**Background**

Laboratories that copy DNA run small reactions in a thermal cycler, a heated metal block that steps between temperatures. They need a single-use 0.2 mL PCR tube with an attached cap. It is filled by pipette, shut, cycled, opened with a thumb and thrown away.

**Goals**

- Hold 10 to 200 µL, with at least 0.3 mL of room under the shut cap. The liquid must be visible from outside.
- The wall touching the block delays a temperature step by no more than about 1 s.
- Stay tight at 98 °C over 100 µL, under the cycler's lid, and lose no more than 5% of a 50 µL reaction in a run.
- Shut with at most 30 N and open with at most 12 N, ten times over. The opening thumb must not touch the mouth or the inside of the cap.
- Offer a place for pen marks that can be read with the tube in the block.
- Weigh no more than 0.2 g and cost no more than EUR 0.01, bagged.

**Constraints**

- Volume: 20 million a year.
- Standard 0.2 mL block fit: 21 mm from mouth to tip, with a 17° included cone over the last 11 mm whose line reaches 6.0 mm diameter at its top. Wells range from 5.6 mm across and 10 mm deep to 6.4 mm across and 13 mm deep.
- Wells stand at 9 mm pitch and all may be filled. Tubes may be turned in their wells.
- The heated lid is flat and presses on the shut caps.
- Pipette tips need a clear opening of at least 4.5 mm.
- Storage at -80 °C (caps are worked only after thawing) and autoclaving open at 121 °C.
- Contact with water, ethanol and dilute bleach. Nothing may leach into the sample.

---

**What a run at 98 °C does to the tube**

Water vapour at 98 °C gives 0.94 bar. Air shut in at 20 °C rises to 1.01 × 371/293 = 1.28 bar. Together that is about 1.2 bar gauge, and the closing cap compresses the air a little more, so I design for 1.4 bar. On a 5.5 mm seal this lifts the cap with 0.14 × 23.8 mm² = 3.3 N.

The same pressure barely loads the wall. In the upper cone the hoop stress is about 0.14 × 2.4 / 0.27 = 1.2 MPa. Heat flow and moulding set the wall thickness, not strength.

**One material that bends, seals and survives the autoclave**

The cent allowed for each tube rules out a soft gasket or a second material, and it rules out assembly. A separate cap with a loop pressed round the neck would seal as well, but it needs a second mould and 20 million pressing operations a year. I make tube, strap and cap as one piece.

That piece needs a plastic that folds without cracking. Polystyrene softens near 100 °C and cracks in a hinge. Polyethylene hinges well but is close to melting at 121 °C. Medical polypropylene melts at about 160 °C, makes a good living hinge, resists ethanol and bleach, and is translucent. It is brittle at -80 °C, which the brief allows for by working caps only after thawing.

**A thin cone that seats before its tip**

The outside of the cone follows the block standard. In the 5.6 mm well the cones meet with the tip 9.66 mm down, 0.34 mm above the floor. In the 6.4 mm well the tip stops at 12.34 mm, 0.66 mm above the floor. Contact is always on the cone, where the heat has to pass.

A temperature change crosses a polypropylene wall in roughly thickness² / 0.1 mm²/s. A 0.5 mm wall takes 2.5 s, which is too slow. At 0.27 mm it takes 0.7 s. Going thinner gains only tenths of a second and narrows the path through which the rest of the tube fills.

A 25 mm radius blends cone into barrel, inside and out. It brings the outside at the shoulder to 5.88 mm, just above the part of the cone that bears in the block. A 100 µL reaction stands about 9.6 mm above the tip, so it reaches about to the face of the shallowest well.

The floor is 0.45 mm thick, because the melt enters at its centre. It does not touch the block, so its thickness costs little heat flow.

**Sealing without a gasket**

A plug that is tight along its whole side would rub over 1.7 mm of bore. A bead on the plug would concentrate the pressure, but it would be an undercut on the small plug. I put a low ring inside the barrel instead and leave the plug plain.

- The ring is 5.35 mm across its crest, 1.55 mm below the rim's top. It leaves more than the 4.5 mm that pipette tips need.
- The plug is 5.5 mm across and 2.2 mm high. Its straight side runs 0.25 mm past the crest.
- The plug's last 0.4 mm rounds down to 5.1 mm. The mouth opens to 6.05 mm, so the plug finds its way in.
- The ring's upper flank is 0.7 mm long and the plug's nose is rounded, so the squeeze starts about 0.9 mm before the end of the stroke and builds up gradually.

The squeeze is 0.15 mm on the diameter, or 2.8%. Shared equally, each wall stretches or shrinks by 1.4%, and at 1,400 MPa that is about 20 MPa. Both walls will take some set when hot, which eats into the squeeze. Whether enough is left for a whole run and ten closings is open; if not, ring and plug must be resized.

The cap plate then lands on the rim, which stops the stroke after the seal is made. The plug is hollow, so it can give as a spring and does not sink as it cools. The plate is 0.9 mm thick, with a 0.6 mm roof inside the plug, and its top is flat for the heated lid.

**Folding the cap onto the mouth**

With the cap shut, the outer faces of rim and cap plate lie 0.65 + 0.9 = 1.55 mm apart. A single crease would bring the strap's two halves together at the fold, and they would have to bend again to span that step. I use two webs, each 0.27 mm thick and 1.0 mm apart, with a 0.38 mm knuckle between them. Each takes most of a 90° bend, and the knuckle makes most of the riser.

The webs lie evenly about a line 6.35 mm from both the tube's axis and the plug's, so the plug lands on the mouth. On either side the strap thickens to 0.5 mm, and it is 2.5 mm wide.

**Keeping the thumb off the wet parts**

A lip stands 1.75 mm beyond the rim, opposite the strap. A curved guard rises 2.3 mm from the plate, 0.1 mm higher than the plug. On the shut tube it hangs outside the rim, so a thumb pushing up at the lip meets the guard before the mouth.

The rim and the round of the cap are 7.2 mm wide, which leaves 1.8 mm between neighbours at 9 mm pitch. Lip and strap reach further, so in a full block the tubes are turned 45°. The lip then clears the next cap by about 0.45 mm.

**A writing band above the block**

The 6.2 mm of barrel under the rim is frosted and stands 0.02 mm proud. In the deepest well the block's face is still 1.8 mm below the band. The band has 1.1° of draft so that its fine grain releases.

In the middle of a full block, neighbours hide the band. The cap's flat top therefore has a frosted round, 6.2 mm across and also 0.02 mm proud, to be read from above. Two characters 3 mm high and 4.5 mm wide together measure 5.4 mm corner to corner, so they fit. The round reaches just over the rim, where the heated lid has to press.

**One straight pull, cap open**

At 20 million a year I injection mould the tube in a multi-cavity tool. With 32 cavities and an 8 s cycle it makes 14,400 an hour, so a year's supply takes about 1,400 hours.

The undersides of rim, strap and cap share one flat parting plane, and the plug points the same way as the mouth. Nothing needs a slide, and no parting line crosses the seal or the cone.

The core below the ring is 5.55 mm wide and must pass 5.35 mm, a stretch of 3.7%. The cavity therefore leaves first, so the warm barrel is free to swell. The plug's outside has no draft, because it is a seat. It is short and shrinks away from its steel.

**From resin to bag**

Resin, colourant and printed bags are bought. The order is: blend, inject, cool, open the cavity, strip the tube from the core, inspect for short fill and flash, test samples for closing and evaporation, and bag with the caps open.

**Check against the brief**

- Room under the cap: met, about 0.35 mL. A 200 µL filling stands 4.6 mm below the plug.
- Visible liquid: met, translucent wall.
- Heat delay: met by calculation, 0.7 to 0.9 s where the wall touches the block.
- Tightness at 98 °C and 5% loss: to be tested.
- Closing and opening force: to be tested. I estimate 19 N to shut and 8 N at the lip to open.
- Ten openings: to be tested.
- Thumb kept clear: to be tested. The guard spans only about 78° of the rim, and a thumb is wider than that. If it touches, guard and lip must reach further round.
- Writing readable in the block: met, on the band where the tube's side can be seen, and on the cap's frosted top in the middle of a full block, once the heated lid is raised. Whether the ink on the cap withstands that lid has to be tested.
- Mass: met, 0.17 g.
- Cost: not costed. One material, one straight-pull mould and no assembly serve it, but resin, press time, mould and bagging have to be priced against the cent before release.
- Block fit: length met, 21 mm. The 17° cone is true up to about 9.3 mm above the tip; from there to 11 mm the blend runs up to 0.06 mm a side inside the standard's line, so that stretch does not touch the block. This misses the 11 mm asked for: the blend must start above the cone, or the buyer must be asked to allow it.
- 9 mm pitch: met with caps shut and tubes turned 45°.
- Flat lid: met, the shut cap's top is flat and only the frosted round stands 0.02 mm proud of it.
- Clear opening: met, 5.35 mm.
- Storage, autoclave and chemicals: the material suits them; leaching is to be tested on the chosen resin and colourant.

Weak spots that stay open:

- Hot, the cap alone holds an estimated 2 to 4 N against 3.3 N of lift. The cycler's lid must keep it down; in an open bath the cap needs a clip or weight. The bag is printed with a warning that a hot cap can spring open and scald, so the tubes must cool before the lid is raised or the clip or weight taken off. A warning does not remove the hazard: the cap needs a catch, which is not in the model yet, unless the buyer agrees to do without. That answer is not in.
- Friction alone holds the cap. There is no click to confirm closing, and nothing latches it open.
- Ring and plug must each hold about ±0.025 mm. At ±0.1 mm the squeeze could vanish, so the steel has to be tuned on first mouldings.
- The cap fills through the two thin webs, which limits how well it can be packed. If first mouldings show a short or sunken plug, the webs must be thickened.

design.py (build123d, millimetres) builds the pieces and their assembly, and ends with product, the parts list, where each made piece names the folder of its shop programs. Its other words: bodies: what moves as one, the first standing still; holds_by: the pair that keeps a setting, or hand, or load; lifted: off the floor for this move; stops: copies that meet at the end of a range; order: each copy with the way it comes from, and how far; show: about six seconds of the product at work; tube: a soft hose that may be pinched shut; limbs: a latch, tab or flap that bends as part of its piece; yearly: how many are made in a year; spec: the ratings, loads, sizes and flows of such a product.

FILE: design.py
"""0.2 mL thin-wall PCR tube with an attached flat cap: one polypropylene moulding."""
from math import cos, radians, tan

from build123d import *


# Body. Its axis is Z; rim, strap and cap stand on the parting plane, z = 0.
LENGTH = 21.0  # length, shoulder and cone mate with a cycler's well: standard "tube 0.2"
SHOULDER_D = 6.0
CONE_ANGLE = 17  # included
CONE_LENGTH = 11.0  # as in "tube 0.2": the cone bears in the well before the tip lands
SHOULDER_BLEND = 25
TIP_R = 1.3
BARREL_D = 6.35  # under the rim
FROST_LENGTH = 6.2  # frosted writing band under the rim
FROST_PROUD = 0.02  # as deep as it is eroded into the mould; its grain is drawn smooth
FROST_DRAFT = 1.1  # releases a fine grain
FROST_RUN_OUT = 0.05
RIM_D = 7.2
RIM_T = 0.65
RIM_DRAFT = 15
RIM_EDGE_R = 0.25
NECK_R = 0.1

# Inside
WALL = 0.27  # of the cone
FLOOR = 0.45
FLOOR_R = 1.1
BORE_D = 5.55  # at the ring
BORE_DRAFT = 2  # above the ring
BORE_FOOT_D = 5.2
MOUTH_D = 6.05
LEAD_IN = 0.5
RING_DEPTH = 1.55  # sealing ring, below the rim's top
RING_ENTRY = 0.7  # its long upper flank, which leads the plug in
RING_BACK = 0.35  # its short lower flank
RING_D = 5.35  # 0.15 under the plug

# Cap. The ring squeezes the plain plug all round: that seals the tube, and its friction holds the cap shut.
CAP_OFFSET = 12.7
CAP_T = 0.9
CAP_DRAFT = 7
CAP_EDGE_R = 0.2
CAP_FROST_D = 6.2  # frosted writing round on the shut cap's top: reaches over the rim, clear of the strap
LIP = 1.75  # beyond the rim
LIP_R = 3.1
PLUG_D = 5.5  # straight: a seat that grips has no draft
PLUG_H = 2.2
FOOT_R = 0.1
NOSE_D = 5.1
NOSE_H = 0.4
PLUG_BORE_D = 4.7
PLUG_BORE_DRAFT = 2
ROOF_T = 0.6
ROOF_R = 0.25
GUARD_GAP = 0.1  # to the rim of the shut tube
GUARD_T = 0.9
GUARD_H = 2.3
GUARD_ARC = 78
GUARD_DRAFT = 4

# Strap: a living hinge with two webs and a knuckle between them
STRAP_W = 2.5
STRAP_T = 0.5
STRAP_DRAFT = 3
STRAP_TAPER = 1.2
WEB_T = 0.27
WEB_PITCH = 1.0
KNUCKLE_T = 0.38

TIP_Z = RIM_T - LENGTH
SHOULDER_Z = TIP_Z + CONE_LENGTH
HINGE_X = -CAP_OFFSET / 2
HINGE_Z = (RIM_T + CAP_T) / 2  # the middle of the folded strap's loop


def slope(angle):
    return tan(radians(angle))


def cone_r(z):
    return SHOULDER_D / 2 - (SHOULDER_Z - z) * slope(CONE_ANGLE / 2)


def round_corner(sketch, point, radius):
    fillet(sketch.vertices().sort_by_distance(point)[0], radius)


def body_section():
    """Half section of rim, barrel, cone and tip."""
    rim_edge = (RIM_D / 2 - RIM_T * slope(RIM_DRAFT), RIM_T)
    neck = (BARREL_D / 2, 0)
    frost_r = BARREL_D / 2 - FROST_LENGTH * slope(FROST_DRAFT)
    shoulder = (SHOULDER_D / 2, SHOULDER_Z)
    tip = (cone_r(TIP_Z), TIP_Z)
    floor = (cone_r(TIP_Z + FLOOR) - WALL, TIP_Z + FLOOR)
    bore_foot = (BORE_FOOT_D / 2, SHOULDER_Z - ((SHOULDER_D - BORE_FOOT_D) / 2 - WALL) / slope(CONE_ANGLE / 2))
    ring_z = RIM_T - RING_DEPTH
    ring_top, ring_foot = (BORE_D / 2, ring_z + RING_ENTRY), (BORE_D / 2, ring_z - RING_BACK)
    throat = (BORE_D / 2 + (RING_DEPTH - RING_ENTRY - LEAD_IN) * slope(BORE_DRAFT), RIM_T - LEAD_IN)
    with BuildSketch() as section:
        with BuildLine():
            Polyline(ring_top, throat, (MOUTH_D / 2, RIM_T), rim_edge, (RIM_D / 2, 0),
                     neck, (frost_r, -FROST_LENGTH), (frost_r - FROST_PROUD, -FROST_LENGTH - FROST_RUN_OUT),
                     shoulder, tip, (0, TIP_Z), (0, TIP_Z + FLOOR), floor, bore_foot, ring_foot)
            TangentArc((RING_D / 2, ring_z), ring_foot, tangent=(0, -1))
            TangentArc((RING_D / 2, ring_z), ring_top, tangent=(0, 1))
        make_face()
        round_corner(section, rim_edge, RIM_EDGE_R)
        round_corner(section, neck, NECK_R)
        round_corner(section, shoulder, SHOULDER_BLEND)
        round_corner(section, bore_foot, SHOULDER_BLEND)
        round_corner(section, tip, TIP_R)
        round_corner(section, floor, FLOOR_R)
    return section.sketch


def plug_section():
    """Half section of the plug: straight sides up to a rounded nose."""
    foot, shank = (PLUG_D / 2 + FOOT_R, 0), (PLUG_D / 2, FOOT_R)
    shank_top, nose = (PLUG_D / 2, PLUG_H - NOSE_H), (NOSE_D / 2, PLUG_H)
    with BuildSketch() as section:
        with BuildLine():
            Polyline(nose, (0, PLUG_H), (0, 0), foot)
            RadiusArc(foot, shank, FOOT_R)
            Line(shank, shank_top)
            TangentArc(shank_top, nose, tangent=(0, 1))
        make_face()
    return section.sketch


def strap_section():
    """Side view of the strap, even about the fold."""
    end = (CAP_OFFSET - BARREL_D) / 2
    web, root = (WEB_PITCH / 2, WEB_T), (WEB_PITCH / 2 + STRAP_TAPER, STRAP_T)
    with BuildSketch() as section:
        with BuildLine():
            Polyline((0, KNUCKLE_T), (0, 0), (end, 0), (end, STRAP_T), root)
            Spline(root, web, tangents=[(-1, 0), (-1, 0)], tangent_scalars=[2, 0.5])
            Spline(web, (0, KNUCKLE_T), tangents=[(-1, 0), (-1, 0)], tangent_scalars=[0.7, 1.5])
        make_face()
        mirror(about=Plane.YZ)
    return section.sketch


def make_tube():
    cap_face = Plane(origin=(-CAP_OFFSET, 0, CAP_T))
    with BuildPart() as tube:
        # Cap plate with its lifting lip
        with BuildSketch(cap_face.offset(-CAP_T)) as plate:
            Rectangle(RIM_D / 2 + LIP, RIM_D, align=(Align.MAX, Align.CENTER))
            fillet(plate.vertices().group_by(Axis.X)[0], LIP_R)
            Circle(RIM_D / 2)
        extrude(amount=CAP_T)
        draft(tube.faces().filter_by(Axis.Z, reverse=True), Plane.XY, CAP_DRAFT)
        fillet(tube.edges().group_by(Axis.Z)[-1], CAP_EDGE_R)

        # Plug, cored out down to a thin roof
        with BuildSketch(Plane.XZ):
            with Locations((-CAP_OFFSET, CAP_T)):
                add(plug_section())
        revolve(axis=Axis(cap_face.origin, cap_face.z_dir))
        with BuildSketch(cap_face.offset(PLUG_H)):
            Circle(PLUG_BORE_D / 2)
        extrude(amount=ROOF_T - CAP_T - PLUG_H, taper=PLUG_BORE_DRAFT, mode=Mode.SUBTRACT)
        fillet(tube.edges(Select.LAST).group_by(Axis.Z)[0], ROOF_R)

        # Thumb guard, which hangs outside the rim when the cap is shut
        with BuildSketch(cap_face):
            Circle(RIM_D / 2 + GUARD_GAP + GUARD_T)
            Circle(RIM_D / 2 + GUARD_GAP, mode=Mode.SUBTRACT)
            Triangle(A=GUARD_ARC, b=RIM_D, c=RIM_D, align=(Align.CENTER, Align.MAX), rotation=-90, mode=Mode.INTERSECT)
        extrude(amount=GUARD_H, taper=GUARD_DRAFT)

        # Frosted round, on top when the cap is shut
        with BuildSketch(cap_face.offset(-CAP_T)):
            Circle(CAP_FROST_D / 2)
        extrude(amount=-FROST_PROUD, taper=45)

        # Strap
        with BuildPart() as strap:
            with BuildSketch(Plane.XZ):
                with Locations((HINGE_X, 0)):
                    add(strap_section())
            extrude(amount=STRAP_W / 2, both=True)
            draft(strap.faces().filter_by(Axis.Y), Plane.XY, STRAP_DRAFT)

        # Body
        with BuildSketch(Plane.XZ):
            add(body_section())
        revolve(axis=Axis.Z)
    return tube.part


LEAN = 4
POSE = Pos(0, 0, RIM_D / 2 * cos(radians(LEAN))) * Rot(LEAN - 90, 0, 0)


def placed(x, y, z):
    return list((POSE * Pos(x, y, z)).position)


if __name__ == "__main__":
    tube = make_tube()
    assembly = Compound(children=[
        POSE * tube,  # Tube-1
    ])

SEAL = ["Tube-1", "cap"]  # the plug in the ring, and the cap plate on the rim
BARREL = placed(0, 0, -RIM_T)  # it is pinched just under the rim
BAR = 1.4  # air and vapour over 0.1 mL at 98 C, while the lid of the cycler bears on the cap

product = {
    "name": "0.2 mL PCR tube with attached cap",
    "yearly": 20_000_000,
    "pieces": {"Tube": {"folder": "tube", "material": "PP medical", "finish": "clear #96dc9b plastic"}},
    "bodies": {"tube": ["Tube-1"]},
    "limbs": [{"name": "cap", "of": "Tube-1", "box": [[-2 * CAP_OFFSET, -RIM_D, -RIM_D], [HINGE_X, RIM_D, RIM_D]],
               "at": placed(HINGE_X, 0, HINGE_Z), "axis": list(Plane(POSE).y_dir), "range": [-90, 180],
               "holds_by": SEAL, "lifted": True}],
    "stops": [{"joint": "cap", "at": 180, "between": SEAL}],
    "order": [{"put": ["Tube-1"]}],
    "show": [{"move": {"cap": 166}, "seconds": 1.8}, {"move": {"cap": 180}, "seconds": 0.6},
             {"move": {"cap": 180}, "seconds": 1.2}, {"move": {"cap": 166}, "seconds": 0.6},
             {"move": {"cap": 0}, "seconds": 1.8}],
    "spec": {
        "mates": [["Tube-1", "tube 0.2"]],
        # It is autoclaved open, and the cap is worked only when thawed.
        "wetted": ["Tube-1"], "meets": ["water", "ethanol", "bleach", "autoclave"], "range_c": [-80, 121],
        "bar": BAR, "rcf": 4000, "grams": 0.17,
        "loads": [{"in": "Tube-1", "bar": BAR}],
        "acts": [
            {"act": "lift", "mate": "bench", "from": 0, "to": 30, "grip": "Tube-1", "at": BARREL, "by": ["weight"],
             "curve": [[0, 0.002], [30, 0.002]], "source": "worked"},
            {"act": "tube into hole", "mate": "tube 0.2 hole", "from": 15, "to": 0, "grip": "Tube-1", "at": BARREL,
             "by": ["cone seats in the well"], "curve": [[15, 0], [0.2, 0], [0, 2]], "source": "usual value"},
            {"act": "snap cap close", "joint": "cap", "from": 0, "to": 180, "grip": "cap", "hold": "Tube-1",
             "at": placed(-CAP_OFFSET, 0, 0), "by": ["cap", SEAL], "source": "worked",
             "curve": [[0, 0], [90, 0.3], [166, 0.5], [170, 2], [172, 3], [173, 9], [175, 16], [178, 17], [180, 19]]},
            {"act": "tube from hole", "mate": "tube 0.2 hole", "from": 0, "to": 15, "grip": "Tube-1", "at": BARREL,
             "by": ["cone wedged in the well by the lid of the cycler"], "curve": [[0, 0], [0.1, 2], [0.5, 0.004], [15, 0.004]],
             "source": "usual value"},
            # A thumb on lip and guard levers the cap up over the rim's far edge; its force stands at the lip's edge
            {"act": "snap cap open", "joint": "cap", "from": 180, "to": 60, "grip": "cap", "hold": "Tube-1",
             "at": placed(-CAP_OFFSET - RIM_D / 2 - LIP, 0, 0), "by": ["cap", SEAL], "source": "worked",
             "curve": [[180, 0], [179.8, 8], [178, 7], [176, 4], [174, 1.5], [170, 0.5], [166, -0.3], [90, -0.1], [60, 0]]},
        ],
    },
}
